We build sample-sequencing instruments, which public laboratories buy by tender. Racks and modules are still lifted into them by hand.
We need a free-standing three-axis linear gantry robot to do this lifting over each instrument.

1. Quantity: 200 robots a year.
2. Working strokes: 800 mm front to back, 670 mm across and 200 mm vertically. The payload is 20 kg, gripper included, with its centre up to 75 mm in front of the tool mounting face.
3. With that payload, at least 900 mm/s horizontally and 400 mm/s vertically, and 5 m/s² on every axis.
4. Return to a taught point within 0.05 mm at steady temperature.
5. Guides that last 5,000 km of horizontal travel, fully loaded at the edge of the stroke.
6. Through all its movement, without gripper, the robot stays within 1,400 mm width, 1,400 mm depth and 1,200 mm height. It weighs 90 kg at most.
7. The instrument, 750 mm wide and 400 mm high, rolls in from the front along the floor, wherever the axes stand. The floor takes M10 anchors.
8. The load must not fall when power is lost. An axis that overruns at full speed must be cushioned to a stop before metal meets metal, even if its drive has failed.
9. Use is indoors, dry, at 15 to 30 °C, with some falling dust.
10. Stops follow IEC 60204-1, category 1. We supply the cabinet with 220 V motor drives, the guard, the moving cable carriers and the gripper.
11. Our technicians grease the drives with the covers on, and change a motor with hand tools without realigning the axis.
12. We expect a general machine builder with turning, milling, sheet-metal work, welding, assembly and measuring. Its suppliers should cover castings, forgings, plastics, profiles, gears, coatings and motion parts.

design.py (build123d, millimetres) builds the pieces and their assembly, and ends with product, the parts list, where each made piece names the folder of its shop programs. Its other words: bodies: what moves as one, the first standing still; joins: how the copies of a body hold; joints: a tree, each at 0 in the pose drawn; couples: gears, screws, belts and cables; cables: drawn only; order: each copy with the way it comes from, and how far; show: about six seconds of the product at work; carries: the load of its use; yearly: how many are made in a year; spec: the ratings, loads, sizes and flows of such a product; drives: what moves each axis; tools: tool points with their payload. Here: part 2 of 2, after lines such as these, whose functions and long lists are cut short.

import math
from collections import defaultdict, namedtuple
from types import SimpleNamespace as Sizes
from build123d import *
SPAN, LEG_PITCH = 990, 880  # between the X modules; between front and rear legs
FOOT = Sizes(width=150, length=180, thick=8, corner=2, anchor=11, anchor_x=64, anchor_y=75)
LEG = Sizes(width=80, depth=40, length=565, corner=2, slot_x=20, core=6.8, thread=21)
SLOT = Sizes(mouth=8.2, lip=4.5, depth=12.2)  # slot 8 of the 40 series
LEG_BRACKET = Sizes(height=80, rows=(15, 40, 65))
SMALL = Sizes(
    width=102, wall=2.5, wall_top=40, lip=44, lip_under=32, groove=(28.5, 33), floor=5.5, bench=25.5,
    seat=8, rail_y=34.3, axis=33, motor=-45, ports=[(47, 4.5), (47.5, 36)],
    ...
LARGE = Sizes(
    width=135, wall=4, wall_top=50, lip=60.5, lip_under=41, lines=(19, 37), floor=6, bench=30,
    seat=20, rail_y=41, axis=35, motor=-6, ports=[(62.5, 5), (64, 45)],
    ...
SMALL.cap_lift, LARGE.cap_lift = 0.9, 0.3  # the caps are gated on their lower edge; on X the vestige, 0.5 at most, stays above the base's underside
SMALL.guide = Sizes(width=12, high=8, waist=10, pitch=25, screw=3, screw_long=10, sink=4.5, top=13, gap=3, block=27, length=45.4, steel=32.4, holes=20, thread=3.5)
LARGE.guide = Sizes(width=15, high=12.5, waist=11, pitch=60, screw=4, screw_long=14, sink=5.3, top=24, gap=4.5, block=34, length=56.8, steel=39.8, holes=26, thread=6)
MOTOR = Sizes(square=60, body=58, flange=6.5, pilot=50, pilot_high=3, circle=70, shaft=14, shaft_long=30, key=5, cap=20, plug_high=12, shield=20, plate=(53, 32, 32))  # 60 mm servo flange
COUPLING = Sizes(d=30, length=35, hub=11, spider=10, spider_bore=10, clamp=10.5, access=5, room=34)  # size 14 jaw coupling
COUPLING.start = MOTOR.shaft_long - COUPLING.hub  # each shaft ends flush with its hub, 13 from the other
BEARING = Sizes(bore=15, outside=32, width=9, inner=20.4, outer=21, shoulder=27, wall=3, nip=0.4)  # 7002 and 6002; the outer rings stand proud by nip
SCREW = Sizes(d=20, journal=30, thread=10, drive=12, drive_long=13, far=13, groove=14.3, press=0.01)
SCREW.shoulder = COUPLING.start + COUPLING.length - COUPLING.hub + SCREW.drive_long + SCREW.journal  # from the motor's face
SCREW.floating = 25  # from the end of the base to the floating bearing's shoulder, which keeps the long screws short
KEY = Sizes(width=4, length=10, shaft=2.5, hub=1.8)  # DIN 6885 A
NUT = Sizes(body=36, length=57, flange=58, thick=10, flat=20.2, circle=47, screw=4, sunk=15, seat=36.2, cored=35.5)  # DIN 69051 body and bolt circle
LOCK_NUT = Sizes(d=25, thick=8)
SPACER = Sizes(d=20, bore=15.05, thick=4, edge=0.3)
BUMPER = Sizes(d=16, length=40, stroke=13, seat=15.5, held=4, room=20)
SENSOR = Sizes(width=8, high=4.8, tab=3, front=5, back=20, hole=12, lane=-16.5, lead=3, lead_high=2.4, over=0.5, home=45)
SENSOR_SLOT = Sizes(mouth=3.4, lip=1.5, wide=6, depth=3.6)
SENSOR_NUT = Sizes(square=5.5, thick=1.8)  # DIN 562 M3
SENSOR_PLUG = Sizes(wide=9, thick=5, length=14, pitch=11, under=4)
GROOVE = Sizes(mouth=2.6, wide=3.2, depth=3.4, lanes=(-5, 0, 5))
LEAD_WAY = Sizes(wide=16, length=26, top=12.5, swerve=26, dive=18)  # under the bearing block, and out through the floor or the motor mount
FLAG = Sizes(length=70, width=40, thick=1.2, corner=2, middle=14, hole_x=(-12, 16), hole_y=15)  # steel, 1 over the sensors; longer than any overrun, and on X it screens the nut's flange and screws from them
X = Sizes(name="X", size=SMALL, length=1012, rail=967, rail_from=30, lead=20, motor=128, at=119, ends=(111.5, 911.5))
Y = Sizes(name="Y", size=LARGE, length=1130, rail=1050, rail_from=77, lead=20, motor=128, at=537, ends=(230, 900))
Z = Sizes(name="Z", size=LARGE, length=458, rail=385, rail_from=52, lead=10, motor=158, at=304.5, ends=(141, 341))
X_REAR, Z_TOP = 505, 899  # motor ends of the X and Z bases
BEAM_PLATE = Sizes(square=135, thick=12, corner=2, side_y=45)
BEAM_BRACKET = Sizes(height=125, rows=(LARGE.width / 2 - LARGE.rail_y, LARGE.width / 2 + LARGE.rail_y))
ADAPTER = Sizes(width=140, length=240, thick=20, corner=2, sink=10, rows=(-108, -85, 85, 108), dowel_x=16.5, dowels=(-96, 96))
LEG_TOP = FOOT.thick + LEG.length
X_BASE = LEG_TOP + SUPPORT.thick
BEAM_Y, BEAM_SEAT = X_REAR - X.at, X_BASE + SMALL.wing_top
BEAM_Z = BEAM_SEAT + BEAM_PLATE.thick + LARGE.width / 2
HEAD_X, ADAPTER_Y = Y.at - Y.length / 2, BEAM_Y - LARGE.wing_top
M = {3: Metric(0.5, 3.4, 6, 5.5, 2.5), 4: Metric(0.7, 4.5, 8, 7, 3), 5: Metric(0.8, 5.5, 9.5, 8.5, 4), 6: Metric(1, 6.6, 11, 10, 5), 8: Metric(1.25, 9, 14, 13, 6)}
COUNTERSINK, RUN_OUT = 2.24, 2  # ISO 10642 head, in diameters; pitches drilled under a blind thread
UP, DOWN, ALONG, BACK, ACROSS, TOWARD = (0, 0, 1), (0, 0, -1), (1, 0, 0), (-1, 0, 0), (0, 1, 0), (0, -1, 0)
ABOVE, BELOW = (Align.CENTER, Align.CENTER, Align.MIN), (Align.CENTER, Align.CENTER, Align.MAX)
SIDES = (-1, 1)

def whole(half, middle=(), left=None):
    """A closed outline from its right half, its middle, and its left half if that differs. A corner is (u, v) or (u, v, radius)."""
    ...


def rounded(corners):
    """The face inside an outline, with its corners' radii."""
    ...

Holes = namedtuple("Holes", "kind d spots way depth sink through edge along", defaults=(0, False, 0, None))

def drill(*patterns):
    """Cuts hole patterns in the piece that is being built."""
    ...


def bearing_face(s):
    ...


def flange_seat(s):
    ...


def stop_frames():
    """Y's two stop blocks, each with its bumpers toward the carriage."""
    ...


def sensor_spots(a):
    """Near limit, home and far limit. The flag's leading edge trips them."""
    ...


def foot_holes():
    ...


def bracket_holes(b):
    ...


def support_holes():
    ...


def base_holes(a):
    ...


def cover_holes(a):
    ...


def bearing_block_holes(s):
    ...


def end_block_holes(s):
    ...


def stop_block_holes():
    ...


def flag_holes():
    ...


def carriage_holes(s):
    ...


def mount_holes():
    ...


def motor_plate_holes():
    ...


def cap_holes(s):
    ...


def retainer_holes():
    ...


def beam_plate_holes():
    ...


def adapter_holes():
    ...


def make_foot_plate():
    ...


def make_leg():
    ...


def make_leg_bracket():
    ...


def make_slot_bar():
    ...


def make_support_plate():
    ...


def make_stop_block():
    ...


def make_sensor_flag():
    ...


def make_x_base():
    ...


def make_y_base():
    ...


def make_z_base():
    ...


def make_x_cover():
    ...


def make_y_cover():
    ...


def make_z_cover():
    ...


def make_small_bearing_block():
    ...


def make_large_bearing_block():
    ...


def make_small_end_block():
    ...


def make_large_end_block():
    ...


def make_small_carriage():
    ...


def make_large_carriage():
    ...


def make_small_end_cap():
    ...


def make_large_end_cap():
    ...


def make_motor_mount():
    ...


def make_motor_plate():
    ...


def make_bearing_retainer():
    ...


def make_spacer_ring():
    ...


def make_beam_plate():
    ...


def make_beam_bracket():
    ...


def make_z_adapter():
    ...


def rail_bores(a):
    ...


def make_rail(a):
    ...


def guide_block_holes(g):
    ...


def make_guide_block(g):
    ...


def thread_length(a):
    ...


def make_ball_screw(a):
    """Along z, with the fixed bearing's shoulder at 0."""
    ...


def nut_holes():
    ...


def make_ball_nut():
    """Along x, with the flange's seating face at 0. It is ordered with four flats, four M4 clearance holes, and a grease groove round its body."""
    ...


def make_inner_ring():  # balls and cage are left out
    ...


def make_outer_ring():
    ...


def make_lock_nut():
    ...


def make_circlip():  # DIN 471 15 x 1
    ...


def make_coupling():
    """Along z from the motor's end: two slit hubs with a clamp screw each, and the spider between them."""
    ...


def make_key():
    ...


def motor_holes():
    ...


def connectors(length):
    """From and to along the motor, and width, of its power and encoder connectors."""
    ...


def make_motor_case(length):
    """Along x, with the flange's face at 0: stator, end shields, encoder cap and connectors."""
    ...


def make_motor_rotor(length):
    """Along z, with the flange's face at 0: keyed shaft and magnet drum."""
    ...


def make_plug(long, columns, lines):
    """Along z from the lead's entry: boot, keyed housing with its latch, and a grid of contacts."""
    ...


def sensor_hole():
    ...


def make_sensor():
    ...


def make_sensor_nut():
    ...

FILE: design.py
def make_sensor_plug():
    """Along z from the lead's entry: a flat housing with a key rib and three contacts."""
    p = SENSOR_PLUG
    with BuildPart() as plug:
        with BuildSketch():
            RectangleRounded(p.wide, p.thick, 0.8)
        extrude(amount=p.length)
        with Locations((0, p.thick / 2, p.length)):
            Box(2, 1.6, p.length / 2, align=BELOW)
        with Locations((0, 0, p.length)):
            with GridLocations(2.5, 1, 3, 1):
                Box(1.6, 1.6, 6, align=BELOW, mode=Mode.SUBTRACT)
    return plug.part


def make_bumper(b):
    with BuildPart() as bumper:
        Cylinder(b.d / 2, b.length, align=ABOVE)
        chamfer(bumper.edges().filter_by(GeomType.CIRCLE), 0.8)
    return bumper.part


def make_grease_nipple():  # DIN 3405 A, M6: the gun's pointed nozzle is pressed into its funnel
    with BuildPart() as nipple:
        with BuildSketch(Plane.XZ):
            Polygon((0, -5.5), (2.4, -5.5), (3, -4.9), (3, 0), (0, 0), align=None)
        revolve(axis=Axis.Z)
        with BuildSketch():
            RegularPolygon(3.5, 6, major_radius=False)
        extrude(amount=3)
        with Locations((0, 0, 3)):
            Cone(1, 3, 1.2, align=BELOW, mode=Mode.SUBTRACT)
        drill(Holes("flat", 2.5, [(0, 0, -5.5)], UP, 6))
        with Locations((0, 0, 1.5)):
            Sphere(0.9)  # the ball that closes it
    return nipple.part


def make_slot_nut():
    """Its shoulders lie on z = 0, and the slot runs along x."""
    with BuildPart() as nut:
        with BuildSketch(Plane.YZ.offset(-8)):
            add(rounded(whole([(4.35, -6.4), (6.75, -4), (6.75, 0), (3.9, 0), (3.9, 1.2)])))
        extrude(amount=22)
        with Locations((11.65, 0, -5.95)):
            Sphere(1.75)  # the sprung ball
        Hole(3)
    return nut.part


def make_dowel(d, length):
    with BuildPart() as pin:
        Cylinder(d / 2, length, align=ABOVE)
        chamfer(pin.edges().filter_by(GeomType.CIRCLE), d / 10)
    return pin.part


def make_screw(head, d, length):
    """An ISO 4762 cap, ISO 7380 button or ISO 10642 countersunk screw."""
    r, rim = d / 2, M[d].head / 2
    top, outline, key = {"cap": (d, [(r, 0), (rim, 0), (rim, 0.9 * d), (rim - 0.1 * d, d)], M[d].key),
                         "button": (0.55 * d, [(r, 0), (0.95 * d, 0), (0.95 * d, 0.08 * d), (0.75 * d, 0.35 * d), (0.42 * d, 0.55 * d)], M[d].key - 0.5),
                         "countersunk": (0, [(r, r - COUNTERSINK * r), (COUNTERSINK * r, 0)], M[d].key - (0.5 if d < 5 else 1))}[head]
    with BuildPart() as screw:
        with BuildSketch(Plane.XZ):
            Polygon((0, -length), (0.8 * r, -length), (r, 0.2 * r - length), *outline, (0, top), align=None)
        revolve(axis=Axis.Z)
        with BuildSketch(Plane.XY.offset(top)):
            RegularPolygon(key / 2, 6, major_radius=False)
        extrude(amount=-(0.55 if head == "cap" else 0.4) * d, mode=Mode.SUBTRACT)
    return screw.part


# ---------------------------------------------------------------- where each copy sits, in the order of assembly

places, bodies = defaultdict(list), {"stand": [], "beam": [], "head": [], "tool carriage": []}
joins, joints, couples, drives, cables, order, plugs = [], [], [], [], [], [], []


def fit(piece, body, *spots):
    """Places copies of a piece on a body, and gives their names."""
    names = [f"{piece}-{len(places[piece]) + k + 1}" for k in range(len(spots))]
    places[piece] += spots
    bodies.setdefault(body, []).extend(names)
    return names


def point(frame, spot):
    return list((frame * Pos(*spot)).position)


def heading(frame, way):
    return list((frame * Pos(*way)).position - frame.position)


def put(names, frame, way, travel):
    return {"put": names, "from": heading(frame, way), "travel": travel}


def facing(spot, way):
    return Plane(spot, z_dir=way).location


def screw_in(piece, body, frames, h, travel=120):
    """A step that puts a screw in each hole of a pattern, on one piece or on several that lie alike."""
    out, frames = tuple(-Vector(h.way)), frames if isinstance(frames, list) else [frames]
    spots = [frame * facing(Vector(spot) + Vector(h.way) * h.sink, out) for frame in frames for spot in h.spots]
    return put(fit(piece, body, *spots), frames[0], out, travel)


def press_in(piece, body, frame, h, depth, host, travel=120):
    """A step that presses a dowel or bumper to that depth in each hole of a pattern."""
    out = tuple(-Vector(h.way))
    names = fit(piece, body, *[frame * facing(Vector(spot) + Vector(h.way) * depth, out) for spot in h.spots])
    joins.extend([name, host, "press"] for name in names)
    return put(names, frame, out, travel)


def lead(d, body, spots, ways):
    """A cable through points, each with the way that it runs there."""
    cables.append({"d": d, "finish": "black rubber", "through": [[body, list(spot), list(Vector(way).normalized())] for spot, way in zip(spots, ways)]})


def sensor_leads(a, frame, body):
    """Each sensor's lead swerves to its groove, runs in it under the blocks, and leaves at the motor end for a plug of its own."""
    s, w = a.size, LEAD_WAY
    out, sunk = w.length - 3 if s is LARGE else -1, s.floor - GROOVE.depth + SENSOR.lead / 2 + 0.05
    for k, ((x, y, z), lane) in enumerate(zip(sensor_spots(a), GROOVE.lanes)):
        start, plug = x - SENSOR.back, (out - w.length - w.dive, (k - 1) * SENSOR_PLUG.pitch, -SENSOR_PLUG.under)
        spots = [(start, y, z + SENSOR.lead_high), (start - w.swerve, lane, z + SENSOR.lead_high), (start - w.swerve - w.dive, lane, sunk), (out, lane, sunk), (out - w.length, lane, plug[2]), plug]
        lead(SENSOR.lead, body, [point(frame, spot) for spot in spots], [heading(frame, BACK)] * len(spots))
        plugs.append(put(fit("Sensor plug", body, frame * Plane(plug, x_dir=ACROSS, z_dir=BACK).location), frame, BACK, 10))


def build_leg(name, x, y, bright):
    """A leg with its four brackets and its foot. bright: which of the six screws is plated on the front brackets, below and above."""
    frame = Pos(x, y, FOOT.thick)
    steps = [put(fit("Leg", "stand", frame), frame, UP, 50)]
    for end, (z, way) in enumerate(((0, UP), (LEG.length, DOWN))):
        for b in SIDES:
            seat = frame * Plane((0, b * LEG.depth / 2, z), x_dir=(b * way[2], 0, 0), z_dir=way).location
            bars = [seat * Plane((a * LEG.slot_x, -SLOT.lip, LEG_BRACKET.height / 2), x_dir=UP, z_dir=ACROSS).location for a in SIDES]
            back = bracket_holes(LEG_BRACKET)["back"]
            plated = back.spots[bright[end]:][:1] if b < 0 else []
            steps += [put(fit("Slot bar", "stand", *bars), seat, DOWN, 100), put(fit("Leg bracket", "stand", seat), seat, ACROSS, 60),
                      screw_in("Cap screw M6x20", "stand", seat, back._replace(spots=[spot for spot in back.spots if spot not in plated]))]
            if plated:
                steps.append(screw_in("Plated screw M6x20", "stand", seat, back._replace(spots=plated)))
    foot, holes = Pos(x, y, 0), foot_holes()
    steps += [put(fit("Foot plate", "stand", foot), foot, DOWN, 50), screw_in("Countersunk screw M8x25", "stand", foot, holes["leg"]),
              screw_in("Countersunk screw M6x20", "stand", foot, holes["brackets"])]
    order.extend([{"group": name, "steps": steps}, put(["@" + name], foot, UP, 100)])


def build_module(name, a, frame, fixed, moving, slot_nuts=()):
    """One module as a group."""
    s, g, spindle = a.size, a.size.guide, name + " screw"
    size = "Small" if s is SMALL else "Large"
    far, holes, face = a.length + 150, base_holes(a), bearing_face(s)
    held, guide_screw = f"Countersunk screw M{s.hold}x{s.hold_long}", f"Cap screw M{g.screw}x{g.screw_long}"  # one length for rails and blocks

    def on_axis(x):
        return frame * Plane((x, 0, s.axis), x_dir=ACROSS, z_dir=ALONG).location

    def stop_block(group, k, way):
        place, h, screws = frame * stop_frames()[k], stop_block_holes()["bumpers"], holes["stop blocks"]
        block = fit("Stop block", fixed, place)
        return [{"group": group, "steps": [put(block, frame, UP, 50), press_in("Bumper", fixed, place, h, h.depth, block[0])]}, put(["@" + group], frame, way, 200),
                screw_in(held, fixed, frame, screws._replace(spots=[spot for spot in screws.spots if (spot[0] > a.at) == k]))]

    # base, rails and sensors
    profile = fit(f"{a.name} base", fixed, frame)
    rails = [frame * Pos(a.rail_from, b * s.rail_y, s.seat) for b in SIDES]
    sensors = [frame * Pos(*spot) for spot in sensor_spots(a)]
    steps = [put(profile, frame, UP, 50), put(fit(f"{a.name} rail", fixed, *rails), frame, UP, 100),
             screw_in(guide_screw, fixed, rails, rail_bores(a)),
             put(fit("Sensor nut", fixed, *[sensor * Pos(-SENSOR.hole, 0, -SENSOR_SLOT.lip) for sensor in sensors]), frame, ALONG, far),
             put(fit("Sensor", fixed, *sensors), frame, UP, 100), screw_in("Button screw M3x6", fixed, sensors, sensor_hole())]
    for x in slot_nuts:
        nuts = [frame * Plane((x, b * s.rail_y, SLOT.lip), x_dir=ALONG, z_dir=DOWN).location for b in SIDES]
        steps.append(put(fit("Slot nut", fixed, *nuts), frame, ALONG, far))
    sensor_leads(a, frame, fixed)

    # fixed bearing; Y's bumpers are in its stop blocks
    housing, seats = fit(f"{size} bearing block", fixed, frame), bearing_block_holes(s)
    unit = [put(housing, frame, UP, 50)]
    for k in (2, 1):
        spot = on_axis(face - k * BEARING.width)
        unit.append(put(fit("Fixed bearing outer ring", fixed, spot) + fit("Fixed bearing inner ring", spindle, spot), frame, ALONG, 60))
    unit += [put(fit("Bearing retainer", fixed, on_axis(face)), frame, ALONG, 60), screw_in("Countersunk screw M4x12", fixed, on_axis(face), retainer_holes()["block"]),
             *[press_in("Dowel 4x12", fixed, frame, seats[h], 7, housing[0]) for h in ("plate dowels", "base dowels")]]
    if a is not Y:
        unit.append(press_in("Bumper", fixed, frame, seats["bumpers"], seats["bumpers"].depth, housing[0]))
    steps += [{"group": name + " bearing", "steps": unit}, put([f"@{name} bearing"], frame, UP, 100), screw_in(held, fixed, frame, holes["bearing block"])]
    if a is Y:
        steps += stop_block("near stop", 0, UP)

    # the guide blocks go onto the rails; the carriage is pushed against the left row and screwed down on them there
    slide = frame * Pos(a.at, 0, 0)
    table, runners = fit(f"{size} carriage", moving, slide), [slide * Pos(b * s.block_x, c * s.rail_y, s.seat) for b in SIDES for c in SIDES]
    flag, nipple = slide * Pos(0, 0, s.boss_under - FLAG.thick), carriage_holes(s)["nipple"]
    unit = [put(table, frame, UP, 50), put(fit("Sensor flag", moving, flag), frame, DOWN, 50), screw_in("Button screw M3x6", moving, flag, flag_holes()),
            screw_in("Grease nipple", moving, slide, nipple)]
    steps += [put(fit(f"{size} guide block", moving, *runners), frame, ALONG, far), {"group": name + " carriage", "steps": unit},
              put([f"@{name} carriage"], frame, *((ALONG, far) if s is SMALL else (UP, 100))),
              screw_in(guide_screw, moving, slide, carriage_holes(s)["blocks"])]

    # the ball screw is locked in its fixed bearing first, so that the nut finds its place in the carriage before it is screwed tight
    flange = slide * Pos(flange_seat(s), 0, s.axis)
    screw, nut = fit(f"{a.name} ball screw", spindle, on_axis(face)), fit(f"Ball nut lead {a.lead}", moving, flange)
    steps += [put(screw + nut, frame, ALONG, far), put(fit("Spacer ring", spindle, on_axis(face - 2 * BEARING.width - SPACER.thick)), frame, BACK, 120),
              put(fit("Lock nut", spindle, on_axis(face - SCREW.journal)), frame, BACK, 120), screw_in("Cap screw M4x20", moving, flange, nut_holes(), far)]
    if a is Y:
        steps += stop_block("far stop", 1, ALONG)

    # floating bearing
    end, journal, seats = frame * Pos(a.length - s.end_block, 0, 0), a.length - SCREW.floating, end_block_holes(s)
    outer, inner = fit("Floating bearing outer ring", fixed, on_axis(journal)), fit("Floating bearing inner ring", spindle, on_axis(journal))
    clip, support = fit("Circlip", spindle, on_axis(journal + BEARING.width)), fit(f"{size} end block", fixed, end)
    joins.extend([[inner[0], screw[0], "press"], [clip[0], screw[0], "snap"]])
    steps += [put(outer + inner, frame, ALONG, 60), put(clip, frame, ALONG, 60)]
    if a is not Y:
        steps.append({"group": name + " end", "steps": [put(support, frame, UP, 50), press_in("Bumper", fixed, end, seats["bumpers"], seats["bumpers"].depth, support[0])]})
    steps += [put(support if a is Y else [f"@{name} end"], frame, ALONG, 100), screw_in(held, fixed, frame, holes["end block"])]

    # coupling and motor
    coupling = fit("Coupling", spindle, on_axis(s.motor + COUPLING.start))
    key = frame * Pos(face - SCREW.journal - SCREW.drive_long / 2, 0, s.axis + SCREW.drive / 2 - KEY.shaft)
    steps += [{"put": fit("Key", spindle, key), "path": [heading(frame, (0, 0, KEY.width)), heading(frame, (-120, 0, 0))]}, put(coupling, frame, BACK, 120)]
    if s is SMALL:
        steps += [put(fit("Motor mount", fixed, frame), frame, BACK, 100), screw_in("Cap screw M4x14", fixed, frame, mount_holes()["block"])]
    else:
        steps += [put(fit("Motor plate", fixed, frame), frame, BACK, 100), screw_in("Button screw M3x12", fixed, frame, motor_plate_holes()["base"])]
    kind, seat = "Brake motor" if a is Z else "Servo motor", frame * Pos(s.motor, 0, s.axis)
    case, rotor = fit(f"{kind} case", fixed, seat), fit(f"{kind} rotor", spindle, on_axis(s.motor))
    joins.extend([[coupling[0], screw[0], "clamp"], [coupling[0], rotor[0], "clamp"]])  # two keyed hubs and a spider, drawn as one piece
    steps += [put(case + rotor, frame, BACK, 100), screw_in("Cap screw M5x16" if s is SMALL else "Cap screw M5x20", fixed, seat, motor_holes(), 200)]

    # cover and cap
    cap = frame * Pos(a.length, 0, 0)
    steps += [put(fit(f"{a.name} cover", fixed, frame), frame, UP, 60),
              *[screw_in("Button screw M3x8" if s is SMALL else "Cover screw M3x8", fixed, frame, h, 60) for h in cover_holes(a).values()],
              put(fit(f"{size} end cap", fixed, cap), frame, ALONG, 60), screw_in("Button screw M3x10", fixed, cap, cap_holes(s)["base"])]
    order.append({"group": name, "steps": steps})

    # the inner rings turn with the screw, once for each lead of travel; thrust = torque x 2 pi x 0.9 / lead
    axis, centre = heading(frame, ALONG), point(frame, (a.at, 0, s.axis))
    if not any(joint["name"] == a.name for joint in joints):
        joints.append({"name": a.name, "type": "slide", "on": fixed, "moves": moving, "at": centre, "axis": axis, "range": [limit - a.at for limit in a.ends]})
    joints.append({"name": spindle, "type": "hinge", "on": fixed, "moves": spindle, "at": point(frame, (face, 0, s.axis)), "axis": axis})
    couples.append({"follows": spindle, "drive": a.name, "ratio": -360 / a.lead, "between": screw + nut, "unit": True})
    thrust = 2 * math.pi * 0.9 / (a.lead / 1000)
    drives.append({"joint": a.name, "by": case + rotor, "rated": round(1.27 * thrust), "peak": round(3.8 * thrust), "speed": a.lead * 3000 / 60, "brake": a is Z})


def motor_leads(a, frame, body, side, power, encoder):
    """A motor's two leads as they hang, each through its points to its plug. side: where the encoder lead leaves its connector."""
    s, (big, small) = a.size, connectors(a.motor)
    high = s.axis + MOTOR.body / 2 + MOTOR.plug_high / 2
    starts = [((s.motor + big[1], 0, high), ALONG), ((s.motor + (small[0] + small[1]) / 2, side * small[2] / 2, high), (0.8, side, 0))]
    for (spot, way), spots, d, piece in zip(starts, (power, encoder), (6, 5), ("Power and brake plug" if a is Z else "Power plug", "Encoder plug")):
        path, last = [point(frame, spot), *spots[:-1]], (Vector(spots[-1]) - Vector(spots[-2])).normalized()
        lead(d, body, path, [heading(frame, way), *[Vector(q) - Vector(p) for p, q in zip(path, path[2:])], last])
        order.append({"put": fit(piece, body, facing(spots[-2], last)), "from": list(last), "travel": 10})


X_FRAMES = [Plane((a * SPAN / 2, X_REAR, X_BASE), x_dir=TOWARD, z_dir=UP).location for a in SIDES]
Y_FRAME = Plane((-Y.length / 2, BEAM_Y, BEAM_Z), x_dir=ALONG, z_dir=TOWARD).location
Z_FRAME = Plane((HEAD_X, ADAPTER_Y - ADAPTER.thick, Z_TOP), x_dir=DOWN, z_dir=TOWARD).location
ADAPTER_FRAME = Y_FRAME * Pos(Y.at, 0, LARGE.wing_top)
BEAM_FRAMES = [Pos(a * SPAN / 2, BEAM_Y, BEAM_SEAT) for a in SIDES]
WORLD = Location()

for side, a, frame, plate, bright in zip(("left", "right"), SIDES, X_FRAMES, BEAM_FRAMES, (((3, 2), (5, 2)), ((2, 4), (4, 4)))):
    for row, b, screws in zip(("front", "rear"), SIDES, bright):
        build_leg(f"{row} {side} leg", a * SPAN / 2, b * LEG_PITCH / 2, screws)
    support = Pos(a * SPAN / 2, 0, LEG_TOP)
    bed, seat = fit("Support plate", "stand", support), fit("Beam plate", "beam", plate)
    order += [put(bed, WORLD, UP, 100), screw_in("Cap screw M8x25", "stand", support, support_holes()["legs"]),
              screw_in("Cap screw M6x20", "stand", support, support_holes()["brackets"]), press_in("Dowel 6x16", "stand", support, support_holes()["dowels"], 9, bed[0])]
    build_module(f"X {side}", X, frame, "stand", "beam")
    order += [put([f"@X {side}"], WORLD, UP, 150), screw_in("Cap screw M5x16", "stand", support, support_holes()["module"]),
              {"group": f"{side} seat", "steps": [put(seat, WORLD, UP, 50), press_in("Dowel 4x16", "beam", plate, beam_plate_holes()["dowels"], 8, seat[0]),
                                                  put(fit("Beam bracket", "beam", plate * Pos(0, 0, BEAM_PLATE.thick)), WORLD, UP, 50),
                                                  screw_in("Cap screw M6x16", "beam", plate, beam_plate_holes()["bracket"])]},
              put([f"@{side} seat"], WORLD, UP, 100), screw_in("Cap screw M5x16", "beam", plate, beam_plate_holes()["carriage"], 200)]

build_module("Y module", Y, Y_FRAME, "beam", "head", [Y.length / 2 + a * SPAN / 2 + b * LEG.slot_x for a in SIDES for b in SIDES])
adapter = fit("Z adapter", "head", ADAPTER_FRAME)
order += [put(["@Y module"], WORLD, UP, 200),
          screw_in("Cap screw M6x20", "beam", [plate * Pos(0, 0, BEAM_PLATE.thick) for plate in BEAM_FRAMES], bracket_holes(BEAM_BRACKET)["back"]),
          {"group": "adapter", "steps": [put(adapter, WORLD, TOWARD, 50), press_in("Dowel 6x20", "head", ADAPTER_FRAME, adapter_holes()["dowels"], 11, adapter[0]),
                                         press_in("Dowel 6x16", "head", ADAPTER_FRAME, adapter_holes()["module dowels"], 11, adapter[0])]},
          put(["@adapter"], WORLD, TOWARD, 100), screw_in("Cap screw M6x20", "head", ADAPTER_FRAME, adapter_holes()["carriage"])]
build_module("Z module", Z, Z_FRAME, "head", "tool carriage", sorted(Z_TOP - BEAM_Z - y for y in ADAPTER.rows))
order += [put(["@Z module"], WORLD, TOWARD, 200), screw_in("Cap screw M6x20", "head", ADAPTER_FRAME, adapter_holes()["module"]), *plugs]

# The last two points of a lead are its plug's entry and a point that the plug heads for.
motor_leads(X, X_FRAMES[0], "stand", 1, [(-478, 580, 657), (-453, 552, 625), (-448, 536, 575), (-444, 557, 556), (-434, 599, 582), (-426, 631, 583), (-419, 648, 567)],
            [(-458, 641, 642), (-446, 616, 590), (-441, 601, 490), (-452, 603, 362), (-452, 603, 325)])
motor_leads(X, X_FRAMES[1], "stand", -1, [(474, 582, 660), (436, 586, 655), (434, 603, 628), (452, 625, 600), (460, 635, 585)],
            [(460, 645, 642), (454, 623, 580), (454, 603, 510), (456, 600, 462), (458, 600, 424)])
motor_leads(Y, Y_FRAME, "beam", 1, [(-606, 308, 750), (-591, 314, 783), (-580, 339, 804), (-576, 372, 805), (-573, 399, 783), (-568, 405, 760)],
            [(-672, 322, 760), (-656, 352, 771), (-624, 386, 762), (-590, 404, 752), (-572, 410, 730), (-564, 412, 700)])
motor_leads(Z, Z_FRAME, "head", 1, [(-21, 216, 926), (0, 205, 896), (31, 206, 881), (58, 238, 884), (40, 285, 918), (4, 320, 962), (-8, 330, 978)],
            [(-7, 218, 1025), (-2, 214, 975), (1, 197, 895), (4, 200, 820), (12, 208, 740), (20, 208, 704)])

if __name__ == "__main__":
    def copies(name, piece):
        return [place * piece for place in places[name]]

    assembly = Compound(children=[
        *copies("Foot plate", make_foot_plate()),  # Foot plate
        *copies("Leg", make_leg()),  # Leg
        *copies("Leg bracket", make_leg_bracket()),  # Leg bracket
        *copies("Slot bar", make_slot_bar()),  # Slot bar
        *copies("Support plate", make_support_plate()),  # Support plate
        *copies("X base", make_x_base()),  # X base
        *copies("Y base", make_y_base()),  # Y base
        *copies("Z base", make_z_base()),  # Z base
        *copies("X cover", make_x_cover()),  # X cover
        *copies("Y cover", make_y_cover()),  # Y cover
        *copies("Z cover", make_z_cover()),  # Z cover
        *copies("Small bearing block", make_small_bearing_block()),  # Small bearing block
        *copies("Large bearing block", make_large_bearing_block()),  # Large bearing block
        *copies("Small end block", make_small_end_block()),  # Small end block
        *copies("Large end block", make_large_end_block()),  # Large end block
        *copies("Stop block", make_stop_block()),  # Stop block
        *copies("Sensor flag", make_sensor_flag()),  # Sensor flag
        *copies("Small carriage", make_small_carriage()),  # Small carriage
        *copies("Large carriage", make_large_carriage()),  # Large carriage
        *copies("Small end cap", make_small_end_cap()),  # Small end cap
        *copies("Large end cap", make_large_end_cap()),  # Large end cap
        *copies("Motor mount", make_motor_mount()),  # Motor mount
        *copies("Motor plate", make_motor_plate()),  # Motor plate
        *copies("Bearing retainer", make_bearing_retainer()),  # Bearing retainer
        *copies("Spacer ring", make_spacer_ring()),  # Spacer ring
        *copies("Beam plate", make_beam_plate()),  # Beam plate
        *copies("Beam bracket", make_beam_bracket()),  # Beam bracket
        *copies("Z adapter", make_z_adapter()),  # Z adapter
        *copies("X rail", make_rail(X)),  # X rail
        *copies("Y rail", make_rail(Y)),  # Y rail
        *copies("Z rail", make_rail(Z)),  # Z rail
        *copies("Small guide block", make_guide_block(SMALL.guide)),  # Small guide block
        *copies("Large guide block", make_guide_block(LARGE.guide)),  # Large guide block
        *copies("X ball screw", make_ball_screw(X)),  # X ball screw
        *copies("Y ball screw", make_ball_screw(Y)),  # Y ball screw
        *copies("Z ball screw", make_ball_screw(Z)),  # Z ball screw
        *copies("Ball nut lead 20", make_ball_nut()),  # Ball nut lead 20
        *copies("Ball nut lead 10", make_ball_nut()),  # Ball nut lead 10
        *copies("Fixed bearing inner ring", make_inner_ring()),  # Fixed bearing inner ring
        *copies("Fixed bearing outer ring", make_outer_ring()),  # Fixed bearing outer ring
        *copies("Floating bearing inner ring", make_inner_ring()),  # Floating bearing inner ring
        *copies("Floating bearing outer ring", make_outer_ring()),  # Floating bearing outer ring
        *copies("Lock nut", make_lock_nut()),  # Lock nut
        *copies("Circlip", make_circlip()),  # Circlip
        *copies("Key", make_key()),  # Key
        *copies("Coupling", make_coupling()),  # Coupling
        *copies("Servo motor case", make_motor_case(X.motor)),  # Servo motor case
        *copies("Servo motor rotor", make_motor_rotor(X.motor)),  # Servo motor rotor
        *copies("Brake motor case", make_motor_case(Z.motor)),  # Brake motor case
        *copies("Brake motor rotor", make_motor_rotor(Z.motor)),  # Brake motor rotor
        *copies("Power plug", make_plug(20, 2, 2)),  # Power plug
        *copies("Power and brake plug", make_plug(20, 3, 2)),  # Power and brake plug
        *copies("Encoder plug", make_plug(36, 3, 3)),  # Encoder plug
        *copies("Sensor", make_sensor()),  # Sensor
        *copies("Sensor nut", make_sensor_nut()),  # Sensor nut
        *copies("Sensor plug", make_sensor_plug()),  # Sensor plug
        *copies("Bumper", make_bumper(BUMPER)),  # Bumper
        *copies("Grease nipple", make_grease_nipple()),  # Grease nipple
        *copies("Slot nut", make_slot_nut()),  # Slot nut
        *copies("Dowel 4x12", make_dowel(4, 12)),  # Dowel 4x12
        *copies("Dowel 4x16", make_dowel(4, 16)),  # Dowel 4x16
        *copies("Dowel 6x16", make_dowel(6, 16)),  # Dowel 6x16
        *copies("Dowel 6x20", make_dowel(6, 20)),  # Dowel 6x20
        *copies("Cap screw M3x10", make_screw("cap", 3, 10)),  # Cap screw M3x10
        *copies("Cap screw M4x14", make_screw("cap", 4, 14)),  # Cap screw M4x14
        *copies("Cap screw M4x20", make_screw("cap", 4, 20)),  # Cap screw M4x20
        *copies("Cap screw M5x16", make_screw("cap", 5, 16)),  # Cap screw M5x16
        *copies("Cap screw M5x20", make_screw("cap", 5, 20)),  # Cap screw M5x20
        *copies("Cap screw M6x16", make_screw("cap", 6, 16)),  # Cap screw M6x16
        *copies("Cap screw M6x20", make_screw("cap", 6, 20)),  # Cap screw M6x20
        *copies("Plated screw M6x20", make_screw("cap", 6, 20)),  # Plated screw M6x20
        *copies("Cap screw M8x25", make_screw("cap", 8, 25)),  # Cap screw M8x25
        *copies("Cover screw M3x8", make_screw("button", 3, 8)),  # Cover screw M3x8
        *copies("Button screw M3x6", make_screw("button", 3, 6)),  # Button screw M3x6
        *copies("Button screw M3x8", make_screw("button", 3, 8)),  # Button screw M3x8
        *copies("Button screw M3x10", make_screw("button", 3, 10)),  # Button screw M3x10
        *copies("Button screw M3x12", make_screw("button", 3, 12)),  # Button screw M3x12
        *copies("Countersunk screw M4x12", make_screw("countersunk", 4, 12)),  # Countersunk screw M4x12
        *copies("Countersunk screw M5x16", make_screw("countersunk", 5, 16)),  # Countersunk screw M5x16
        *copies("Countersunk screw M6x20", make_screw("countersunk", 6, 20)),  # Countersunk screw M6x20
        *copies("Countersunk screw M8x25", make_screw("countersunk", 8, 25)),  # Countersunk screw M8x25
    ])

SILVER, BLACK = "anodised aluminium", "black anodised"
EXTRUDED, PLATE = "aluminium 6063-T6", "aluminium 6061-T6"
MADE = {
    "Foot plate": ("mild steel S235", "black paint"), "Leg": (EXTRUDED, SILVER), "Leg bracket": (EXTRUDED, BLACK), "Slot bar": ("mild steel S235", "zinc steel"),
    "Support plate": (PLATE, BLACK), **{f"{a.name} {piece}": (EXTRUDED, SILVER) for a in (X, Y, Z) for piece in ("base", "cover")},
    **{f"{size} {piece}": (PLATE, SILVER) for size in ("Small", "Large") for piece in ("bearing block", "end block", "carriage")},
    "Small end cap": ("ABS", "#4a4a4c plastic"), "Large end cap": ("ABS", "#333335 plastic"), "Motor mount": (PLATE, SILVER), "Motor plate": (PLATE, BLACK),
    "Bearing retainer": (PLATE, SILVER), "Spacer ring": ("free-cutting steel 11SMnPb30", "blackened steel"),
    "Beam plate": (PLATE, BLACK), "Beam bracket": (EXTRUDED, BLACK), "Z adapter": (PLATE, BLACK),
    "Stop block": (PLATE, SILVER), "Sensor flag": ("steel DC01", "zinc steel"),
}
STANDARDS = {"Cap": ("ISO4762", "blackened steel"), "Plated": ("ISO4762", "zinc steel"), "Cover": ("ISO7380", "blackened steel"),
             "Button": ("ISO7380", "zinc steel"), "Countersunk": ("ISO10642", "blackened steel"), "Dowel": ("ISO2338", "ground steel")}
GUIDES = {12: "profile rail and carriage miniature 12, long, cut to length, 3.72 kN", 15: "profile rail and carriage 15, low, cut to length, 7.8 kN"}
SERVO = "AC servo motor 60 mm, 400 W, 220 V, 2.8 A, 1.27 N m, 3000 rpm, 23-bit absolute encoder"
FIXED_BEARING = "angular contact ball bearing 7002, 15 x 32 x 9, sealed, matched back to back (DB), light preload"


def bought(name, material, finish, grams, *threads):
    return {"bought": name, "material": material, "finish": finish, "grams": grams, **({"threads": list(threads)} if threads else {})}


def thread(male, d, pitch, start, end):
    return {"male": male, "d": d, "pitch": pitch, "from": list(start), "to": list(end)}


def block_threads(g):
    return [thread(False, g.screw, M[g.screw].pitch, (x, y, z), (x, y, z - g.thread)) for x, y, z in guide_block_holes(g).spots]


def screw_set(pitch):
    return f"ball screw and nut 20 x {pitch}, C7, preloaded, ends and flange machined to order"


# Supply: the cabinet is left out; it holds four 400 W drives on 220 V single phase, the controller, a 24 V 5 A supply and the stop relay.
# Each drive has its own 6 A breaker, and trips when its motor is overloaded.
# 220 V three-phase from each drive, 2.8 A rated and 8.4 A peak: power plug (9 A) and lead of 4 x 0.75 mm2 to each motor.
# The fourth core earths the motor, the only part that carries mains; the machine's builder bonds the frame at the foot plates.
# 5 V 0.2 A from each drive: encoder plug and shielded lead to each motor's encoder.
# 24 V 0.3 A from the Z drive's brake output: poles 5 and 6 of the Z power plug, and a pair in its lead, to the spring-applied brake.
# 24 V 0.02 A and one input for each of a module's home and two limit sensors: its own lead and 3-pole plug. The limits go straight to the drives.
# The two-channel stop button is of category 1 (IEC 60204-1): all four drives brake at peak torque, which takes 0.05 s and 25 mm at most;
# after 0.2 s the stop relay drops the Z brake and takes the torque off. On a trip or loss of power each drive's dynamic brake shorts its motor's windings.
# The right-hand feet are anchored last, with the beam run from end to end, which sets the X modules parallel.
# Each of the two X motors is a drive of X; the controller keeps them in step, and holds the beam square.
# From a limit sensor's trip, loaded and at full speed (to stop at peak torque / to the bumpers / to the end of their stroke):
# X 18.5 / 7 / 20, Y 23 / 21.5 / 34.5, Z 3.5 / 6 / 19. Y's stop blocks end its travel 4 before Z would meet an X module.
# The bumpers of one end take 56 J on X, and 28 J on Y and on Z; loaded and at full speed, X carries 40 J, Y 24 J and Z 7 J.
# Each screw that clamps metal goes in with medium threadlocker. The ball nuts are greased from outside, at the carriages' sides.
# The screws of the plastic end caps and of the sensors go in dry.
product = {
    "name": "Three-axis ball-screw gantry robot",
    "yearly": 200,
    "pieces": {
        **{name: {"folder": name.lower().replace(" ", "_"), "material": material, "finish": finish} for name, (material, finish) in MADE.items()},
        **{name: {"bought": f"{STANDARDS[name.split()[0]][0]} {name.split()[-1]}", "finish": STANDARDS[name.split()[0]][1]} for name in places if name.split()[0] in STANDARDS},
        "Cap screw M5x20": {"bought": "ISO4762 M5x20", "finish": "zinc steel"},  # the Y and Z motors' screws are bright
        **{f"{a.name} rail": bought(GUIDES[a.size.guide.width], "bearing steel", "ground steel", round(a.rail * (0.65 if a is X else 1.25))) for a in (X, Y, Z)},
        "Small guide block": bought(GUIDES[12], "bearing steel", "ground steel", 54, *block_threads(SMALL.guide)),
        "Large guide block": bought(GUIDES[15], "bearing steel", "ground steel", 150, *block_threads(LARGE.guide)),
        **{f"{a.name} ball screw": bought(screw_set(a.lead), "bearing steel", "bright steel", round(2.3 * thread_length(a) + 70),
                                          thread(True, SCREW.d, a.lead, (0, 0, 0), (0, 0, thread_length(a))),
                                          thread(True, BEARING.bore, 1, (0, 0, -SCREW.journal), (0, 0, SCREW.thread - SCREW.journal))) for a in (X, Y, Z)},
        **{f"Ball nut lead {pitch}": bought(screw_set(pitch), "bearing steel", "grey steel", 330, thread(False, SCREW.d, pitch, (NUT.thick, 0, 0), (NUT.thick - NUT.length, 0, 0)))
           for pitch in (Y.lead, Z.lead)},
        "Fixed bearing inner ring": bought(FIXED_BEARING, "bearing steel", "ground steel", 10),
        "Fixed bearing outer ring": bought(FIXED_BEARING, "bearing steel", "ground steel", 22),
        "Floating bearing inner ring": {"bought": "BEARING 6002"},
        "Floating bearing outer ring": {"bought": "BEARING 6002"},
        "Lock nut": bought("bearing lock nut M15x1, 25 x 8, self-locking", "steel C45", "blackened steel", 18, thread(False, BEARING.bore, 1, (0, 0, 0), (0, 0, LOCK_NUT.thick))),
        "Circlip": bought("shaft circlip DIN 471 15 x 1, groove 14.3 x 1.1", "spring steel", "blackened spring steel", 0.7),
        "Coupling": bought("jaw coupling 30 x 35 with clamp hubs, keyed bores 14 and 12, 7.4 N m", "aluminium", "aluminium", 50),
        "Key": bought("parallel key DIN6885 A 4 x 4 x 10, steel C45", "steel C45", "bright steel", 1.2),
        "Servo motor case": bought(SERVO, "aluminium", "black paint", 950),
        "Servo motor rotor": bought(SERVO, "steel C45", "bright steel", 330),
        "Brake motor case": bought(SERVO + ", 24 V brake 1.3 N m", "aluminium", "black paint", 1330),
        "Brake motor rotor": bought(SERVO + ", 24 V brake 1.3 N m", "steel C45", "bright steel", 380),
        "Power plug": bought("keyed motor power plug, 4 poles, 4.2 mm pitch, 250 V 9 A", "PA6", "black plastic", 5),
        "Power and brake plug": bought("keyed motor power plug, 6 poles, 4.2 mm pitch, 250 V 9 A", "PA6", "black plastic", 7),
        "Encoder plug": bought("keyed encoder plug, 9 poles, 5 V", "PA6", "black plastic", 10),
        "Sensor": bought("flat inductive proximity sensor 25 x 8, ferrous only, 2.5 mm, 24 V, normally closed", "PBT-GF30", "#d8b020 plastic", 4),
        "Sensor nut": bought("thin square nut DIN 562 M3", "mild steel", "zinc steel", 0.35, thread(False, 3, 0.5, (0, 0, 0), (0, 0, -SENSOR_NUT.thick))),
        "Sensor plug": bought("keyed sensor plug, 3 poles, 2.5 mm pitch, 24 V 3 A", "PA6", "black plastic", 0.8),
        "Bumper": bought("polyurethane bumper 16 x 40, 90 Shore A", "TPU", "black rubber", 9.6),
        "Grease nipple": bought("funnel grease nipple M6, DIN 3405 A, straight", "zinc steel", "zinc steel", 1.8, thread(True, 6, 1, (0, 0, -5.5), (0, 0, 0))),
        "Slot nut": bought("T-slot nut for profile, slot 8, M6, drop-in with ball, steel", "mild steel", "zinc steel", 13.8, thread(False, 6, 1, (0, 0, 1.2), (0, 0, -6.4))),
    },
    "bodies": bodies,
    "joins": joins,
    "joints": joints,
    "couples": couples,
    "drives": drives,
    "tools": [{"on": "Large carriage-2", "at": point(Z_FRAME, (Z.at, 0, LARGE.wing_top)), "payload_kg": 20}],
    "cables": cables,
    "order": order,
    "show": [{"move": {"Z": -150}, "seconds": 0.6}, {"move": {"X": 700, "Y": -280}, "seconds": 1.3}, {"move": {"Z": 30}, "seconds": 0.6}, {"move": {"Z": -150}, "seconds": 0.6},
             {"move": {"X": 300, "Y": 330}, "seconds": 1.2}, {"move": {"Z": 30}, "seconds": 0.6}, {"move": {"Z": -150}, "seconds": 0.6}, {"move": {"X": 0, "Y": 0, "Z": 0}, "seconds": 1}],
    "carries": [{"on": ["Large carriage-2"], "newtons": 200}],
    "spec": {"grams": 73000},
}
